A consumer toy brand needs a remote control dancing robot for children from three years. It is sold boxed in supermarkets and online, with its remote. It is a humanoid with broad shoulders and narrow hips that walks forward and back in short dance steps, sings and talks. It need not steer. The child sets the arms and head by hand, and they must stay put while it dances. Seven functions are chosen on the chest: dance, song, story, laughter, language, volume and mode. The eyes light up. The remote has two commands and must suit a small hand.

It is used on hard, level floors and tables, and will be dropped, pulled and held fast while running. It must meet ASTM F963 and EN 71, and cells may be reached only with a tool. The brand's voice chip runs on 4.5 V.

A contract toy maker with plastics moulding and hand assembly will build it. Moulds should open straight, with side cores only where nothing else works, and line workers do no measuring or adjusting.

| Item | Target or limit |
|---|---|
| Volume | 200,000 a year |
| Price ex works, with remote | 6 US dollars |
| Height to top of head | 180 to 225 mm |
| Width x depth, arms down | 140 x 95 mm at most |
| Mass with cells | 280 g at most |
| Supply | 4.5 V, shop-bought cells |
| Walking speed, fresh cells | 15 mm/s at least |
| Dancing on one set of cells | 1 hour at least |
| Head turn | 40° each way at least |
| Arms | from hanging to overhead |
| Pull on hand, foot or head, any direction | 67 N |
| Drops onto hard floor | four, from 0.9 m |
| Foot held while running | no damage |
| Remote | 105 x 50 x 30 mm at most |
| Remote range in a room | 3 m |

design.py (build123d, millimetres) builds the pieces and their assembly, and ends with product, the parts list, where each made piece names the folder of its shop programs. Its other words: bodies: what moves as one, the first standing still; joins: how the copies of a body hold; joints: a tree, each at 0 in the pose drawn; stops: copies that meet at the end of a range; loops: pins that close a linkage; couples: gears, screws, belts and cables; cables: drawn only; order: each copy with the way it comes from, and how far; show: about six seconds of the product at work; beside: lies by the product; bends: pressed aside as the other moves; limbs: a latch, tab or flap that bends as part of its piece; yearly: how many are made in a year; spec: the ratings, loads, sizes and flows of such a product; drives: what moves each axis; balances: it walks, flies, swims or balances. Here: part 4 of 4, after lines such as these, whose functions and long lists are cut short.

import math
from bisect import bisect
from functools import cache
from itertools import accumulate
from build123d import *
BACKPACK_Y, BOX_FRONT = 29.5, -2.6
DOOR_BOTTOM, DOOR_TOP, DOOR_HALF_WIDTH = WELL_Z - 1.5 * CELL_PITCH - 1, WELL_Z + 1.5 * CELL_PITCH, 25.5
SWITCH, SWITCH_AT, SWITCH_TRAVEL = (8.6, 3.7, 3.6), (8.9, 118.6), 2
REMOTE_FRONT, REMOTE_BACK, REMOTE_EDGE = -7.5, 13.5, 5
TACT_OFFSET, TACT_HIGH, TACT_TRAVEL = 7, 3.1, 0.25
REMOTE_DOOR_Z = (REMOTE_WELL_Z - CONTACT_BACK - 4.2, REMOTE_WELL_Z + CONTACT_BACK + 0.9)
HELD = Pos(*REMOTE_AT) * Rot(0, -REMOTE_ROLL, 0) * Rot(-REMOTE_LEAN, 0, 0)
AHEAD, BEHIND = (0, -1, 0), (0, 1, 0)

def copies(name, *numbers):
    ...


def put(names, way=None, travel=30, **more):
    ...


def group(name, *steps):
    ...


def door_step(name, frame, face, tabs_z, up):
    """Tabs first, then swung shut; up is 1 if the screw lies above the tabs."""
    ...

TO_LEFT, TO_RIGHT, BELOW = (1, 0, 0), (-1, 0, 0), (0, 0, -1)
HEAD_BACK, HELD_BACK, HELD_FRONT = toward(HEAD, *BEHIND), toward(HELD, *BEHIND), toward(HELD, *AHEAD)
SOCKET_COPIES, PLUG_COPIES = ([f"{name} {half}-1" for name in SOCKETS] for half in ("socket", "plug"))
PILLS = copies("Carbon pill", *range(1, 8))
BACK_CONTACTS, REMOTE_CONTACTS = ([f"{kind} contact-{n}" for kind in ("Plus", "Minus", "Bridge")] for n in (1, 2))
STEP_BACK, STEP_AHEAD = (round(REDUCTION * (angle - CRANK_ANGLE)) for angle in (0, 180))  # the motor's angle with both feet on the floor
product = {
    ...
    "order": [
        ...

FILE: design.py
        group("head", put("Helmet front"), *(put(name, HEAD_BACK) for name in ("Visor", "@eyes", "Helmet back", "Head screw")), put("Friction ring-3", BELOW)),
        group("key board", put("Key board"), put("Receiver", AHEAD), put("Header", BEHIND)),
        group("main board", put("Main board"), put("Header socket", AHEAD), put(SOCKET_COPIES, BEHIND)),
        group("mat", put("Contact mat"), put(PILLS, BEHIND)),
        group("back", put("Back"), put(["Switch-1", "Switch slider-1"], AHEAD, 40), put("Speaker", AHEAD), put(BACK_CONTACTS[:2], BEHIND)),
        group("remote board", put("Remote board"), *(put([f"Tact switch-{n}", f"Tact plunger-{n}"], HELD_FRONT) for n in (1, 2)), put("Emitter", HELD_BACK)),
        group("remote back", put("Remote back"), put(REMOTE_CONTACTS, HELD_BACK)),
        group("remote", put("Remote front"), *(put(name, HELD_BACK) for name in ("Remote key-1", "Remote key-2", "@remote board", "@remote back")),
              put(copies("Remote screw", 1, 2, 3), HELD_BACK), put(copies("Cell", 4, 5), HELD_BACK),
              door_step("Remote door", HELD, REMOTE_BACK, REMOTE_DOOR_Z[0], 1), put("Door screw-2", HELD_BACK)),
        put("Chest"),
        put("Abdomen cover", AHEAD),
        *(put(name, BEHIND) for name in ("Key set", "Light guide", "@mat", "@key board", copies("Key board screw", 1, 2), "@main board",
                                         copies("Main board screw", 1, 2), PLUG_COPIES)),
        *(put(name, BEHIND, 90) for name in ("@walking gear", "@head", "@Left arm", "@Right arm", "@back", copies("Torso screw", 1, 2, 3, 4),
                                             copies("Waist screw", 1, 2), ["Bridge contact-1", "Left bridge contact-1"], copies("Cell", 1, 2, 3))),
        door_step("Battery door", Pos(), BACKPACK_Y, DOOR_TOP, -1),
        put("Door screw-1", BEHIND),  # it cuts its way through the door, which then keeps it
        put("@remote", TO_LEFT, 60),
    ],
    "show": [
        {"move": {"remote": 40}, "seconds": 0.4},
        {"move": {"power switch": SWITCH_TRAVEL}, "seconds": 0.3},
        {"light": True, "move": {"mode key": 3}, "seconds": 0.3},
        {"move": {"mode key": 0, "forward key": TACT_TRAVEL}, "seconds": 0.3},
        {"move": {"neck": 45, "left shoulder": -110, "right shoulder": -70}, "seconds": 1.2},
        {"move": {"motor": STEP_AHEAD}, "seconds": 0.7, "steady": True},
        {"move": {"motor": STEP_BACK}, "seconds": 0.7, "steady": True},
        {"move": {"neck": -25, "left shoulder": -45, "right shoulder": -200, "forward key": 0}, "seconds": 1},
        {"move": {"motor": STEP_AHEAD}, "seconds": 0.7, "steady": True},
        {"move": {"motor": STEP_BACK}, "seconds": 0.7, "steady": True},
    ],
    "beside": ["Remote front-1", "Remote back-1"],  # with all that they hold
    "spec": {"size": [None, None, 200], "grams": 245, "volts": 4.5},  # the mass, with cells and without the remote, is an estimate
}
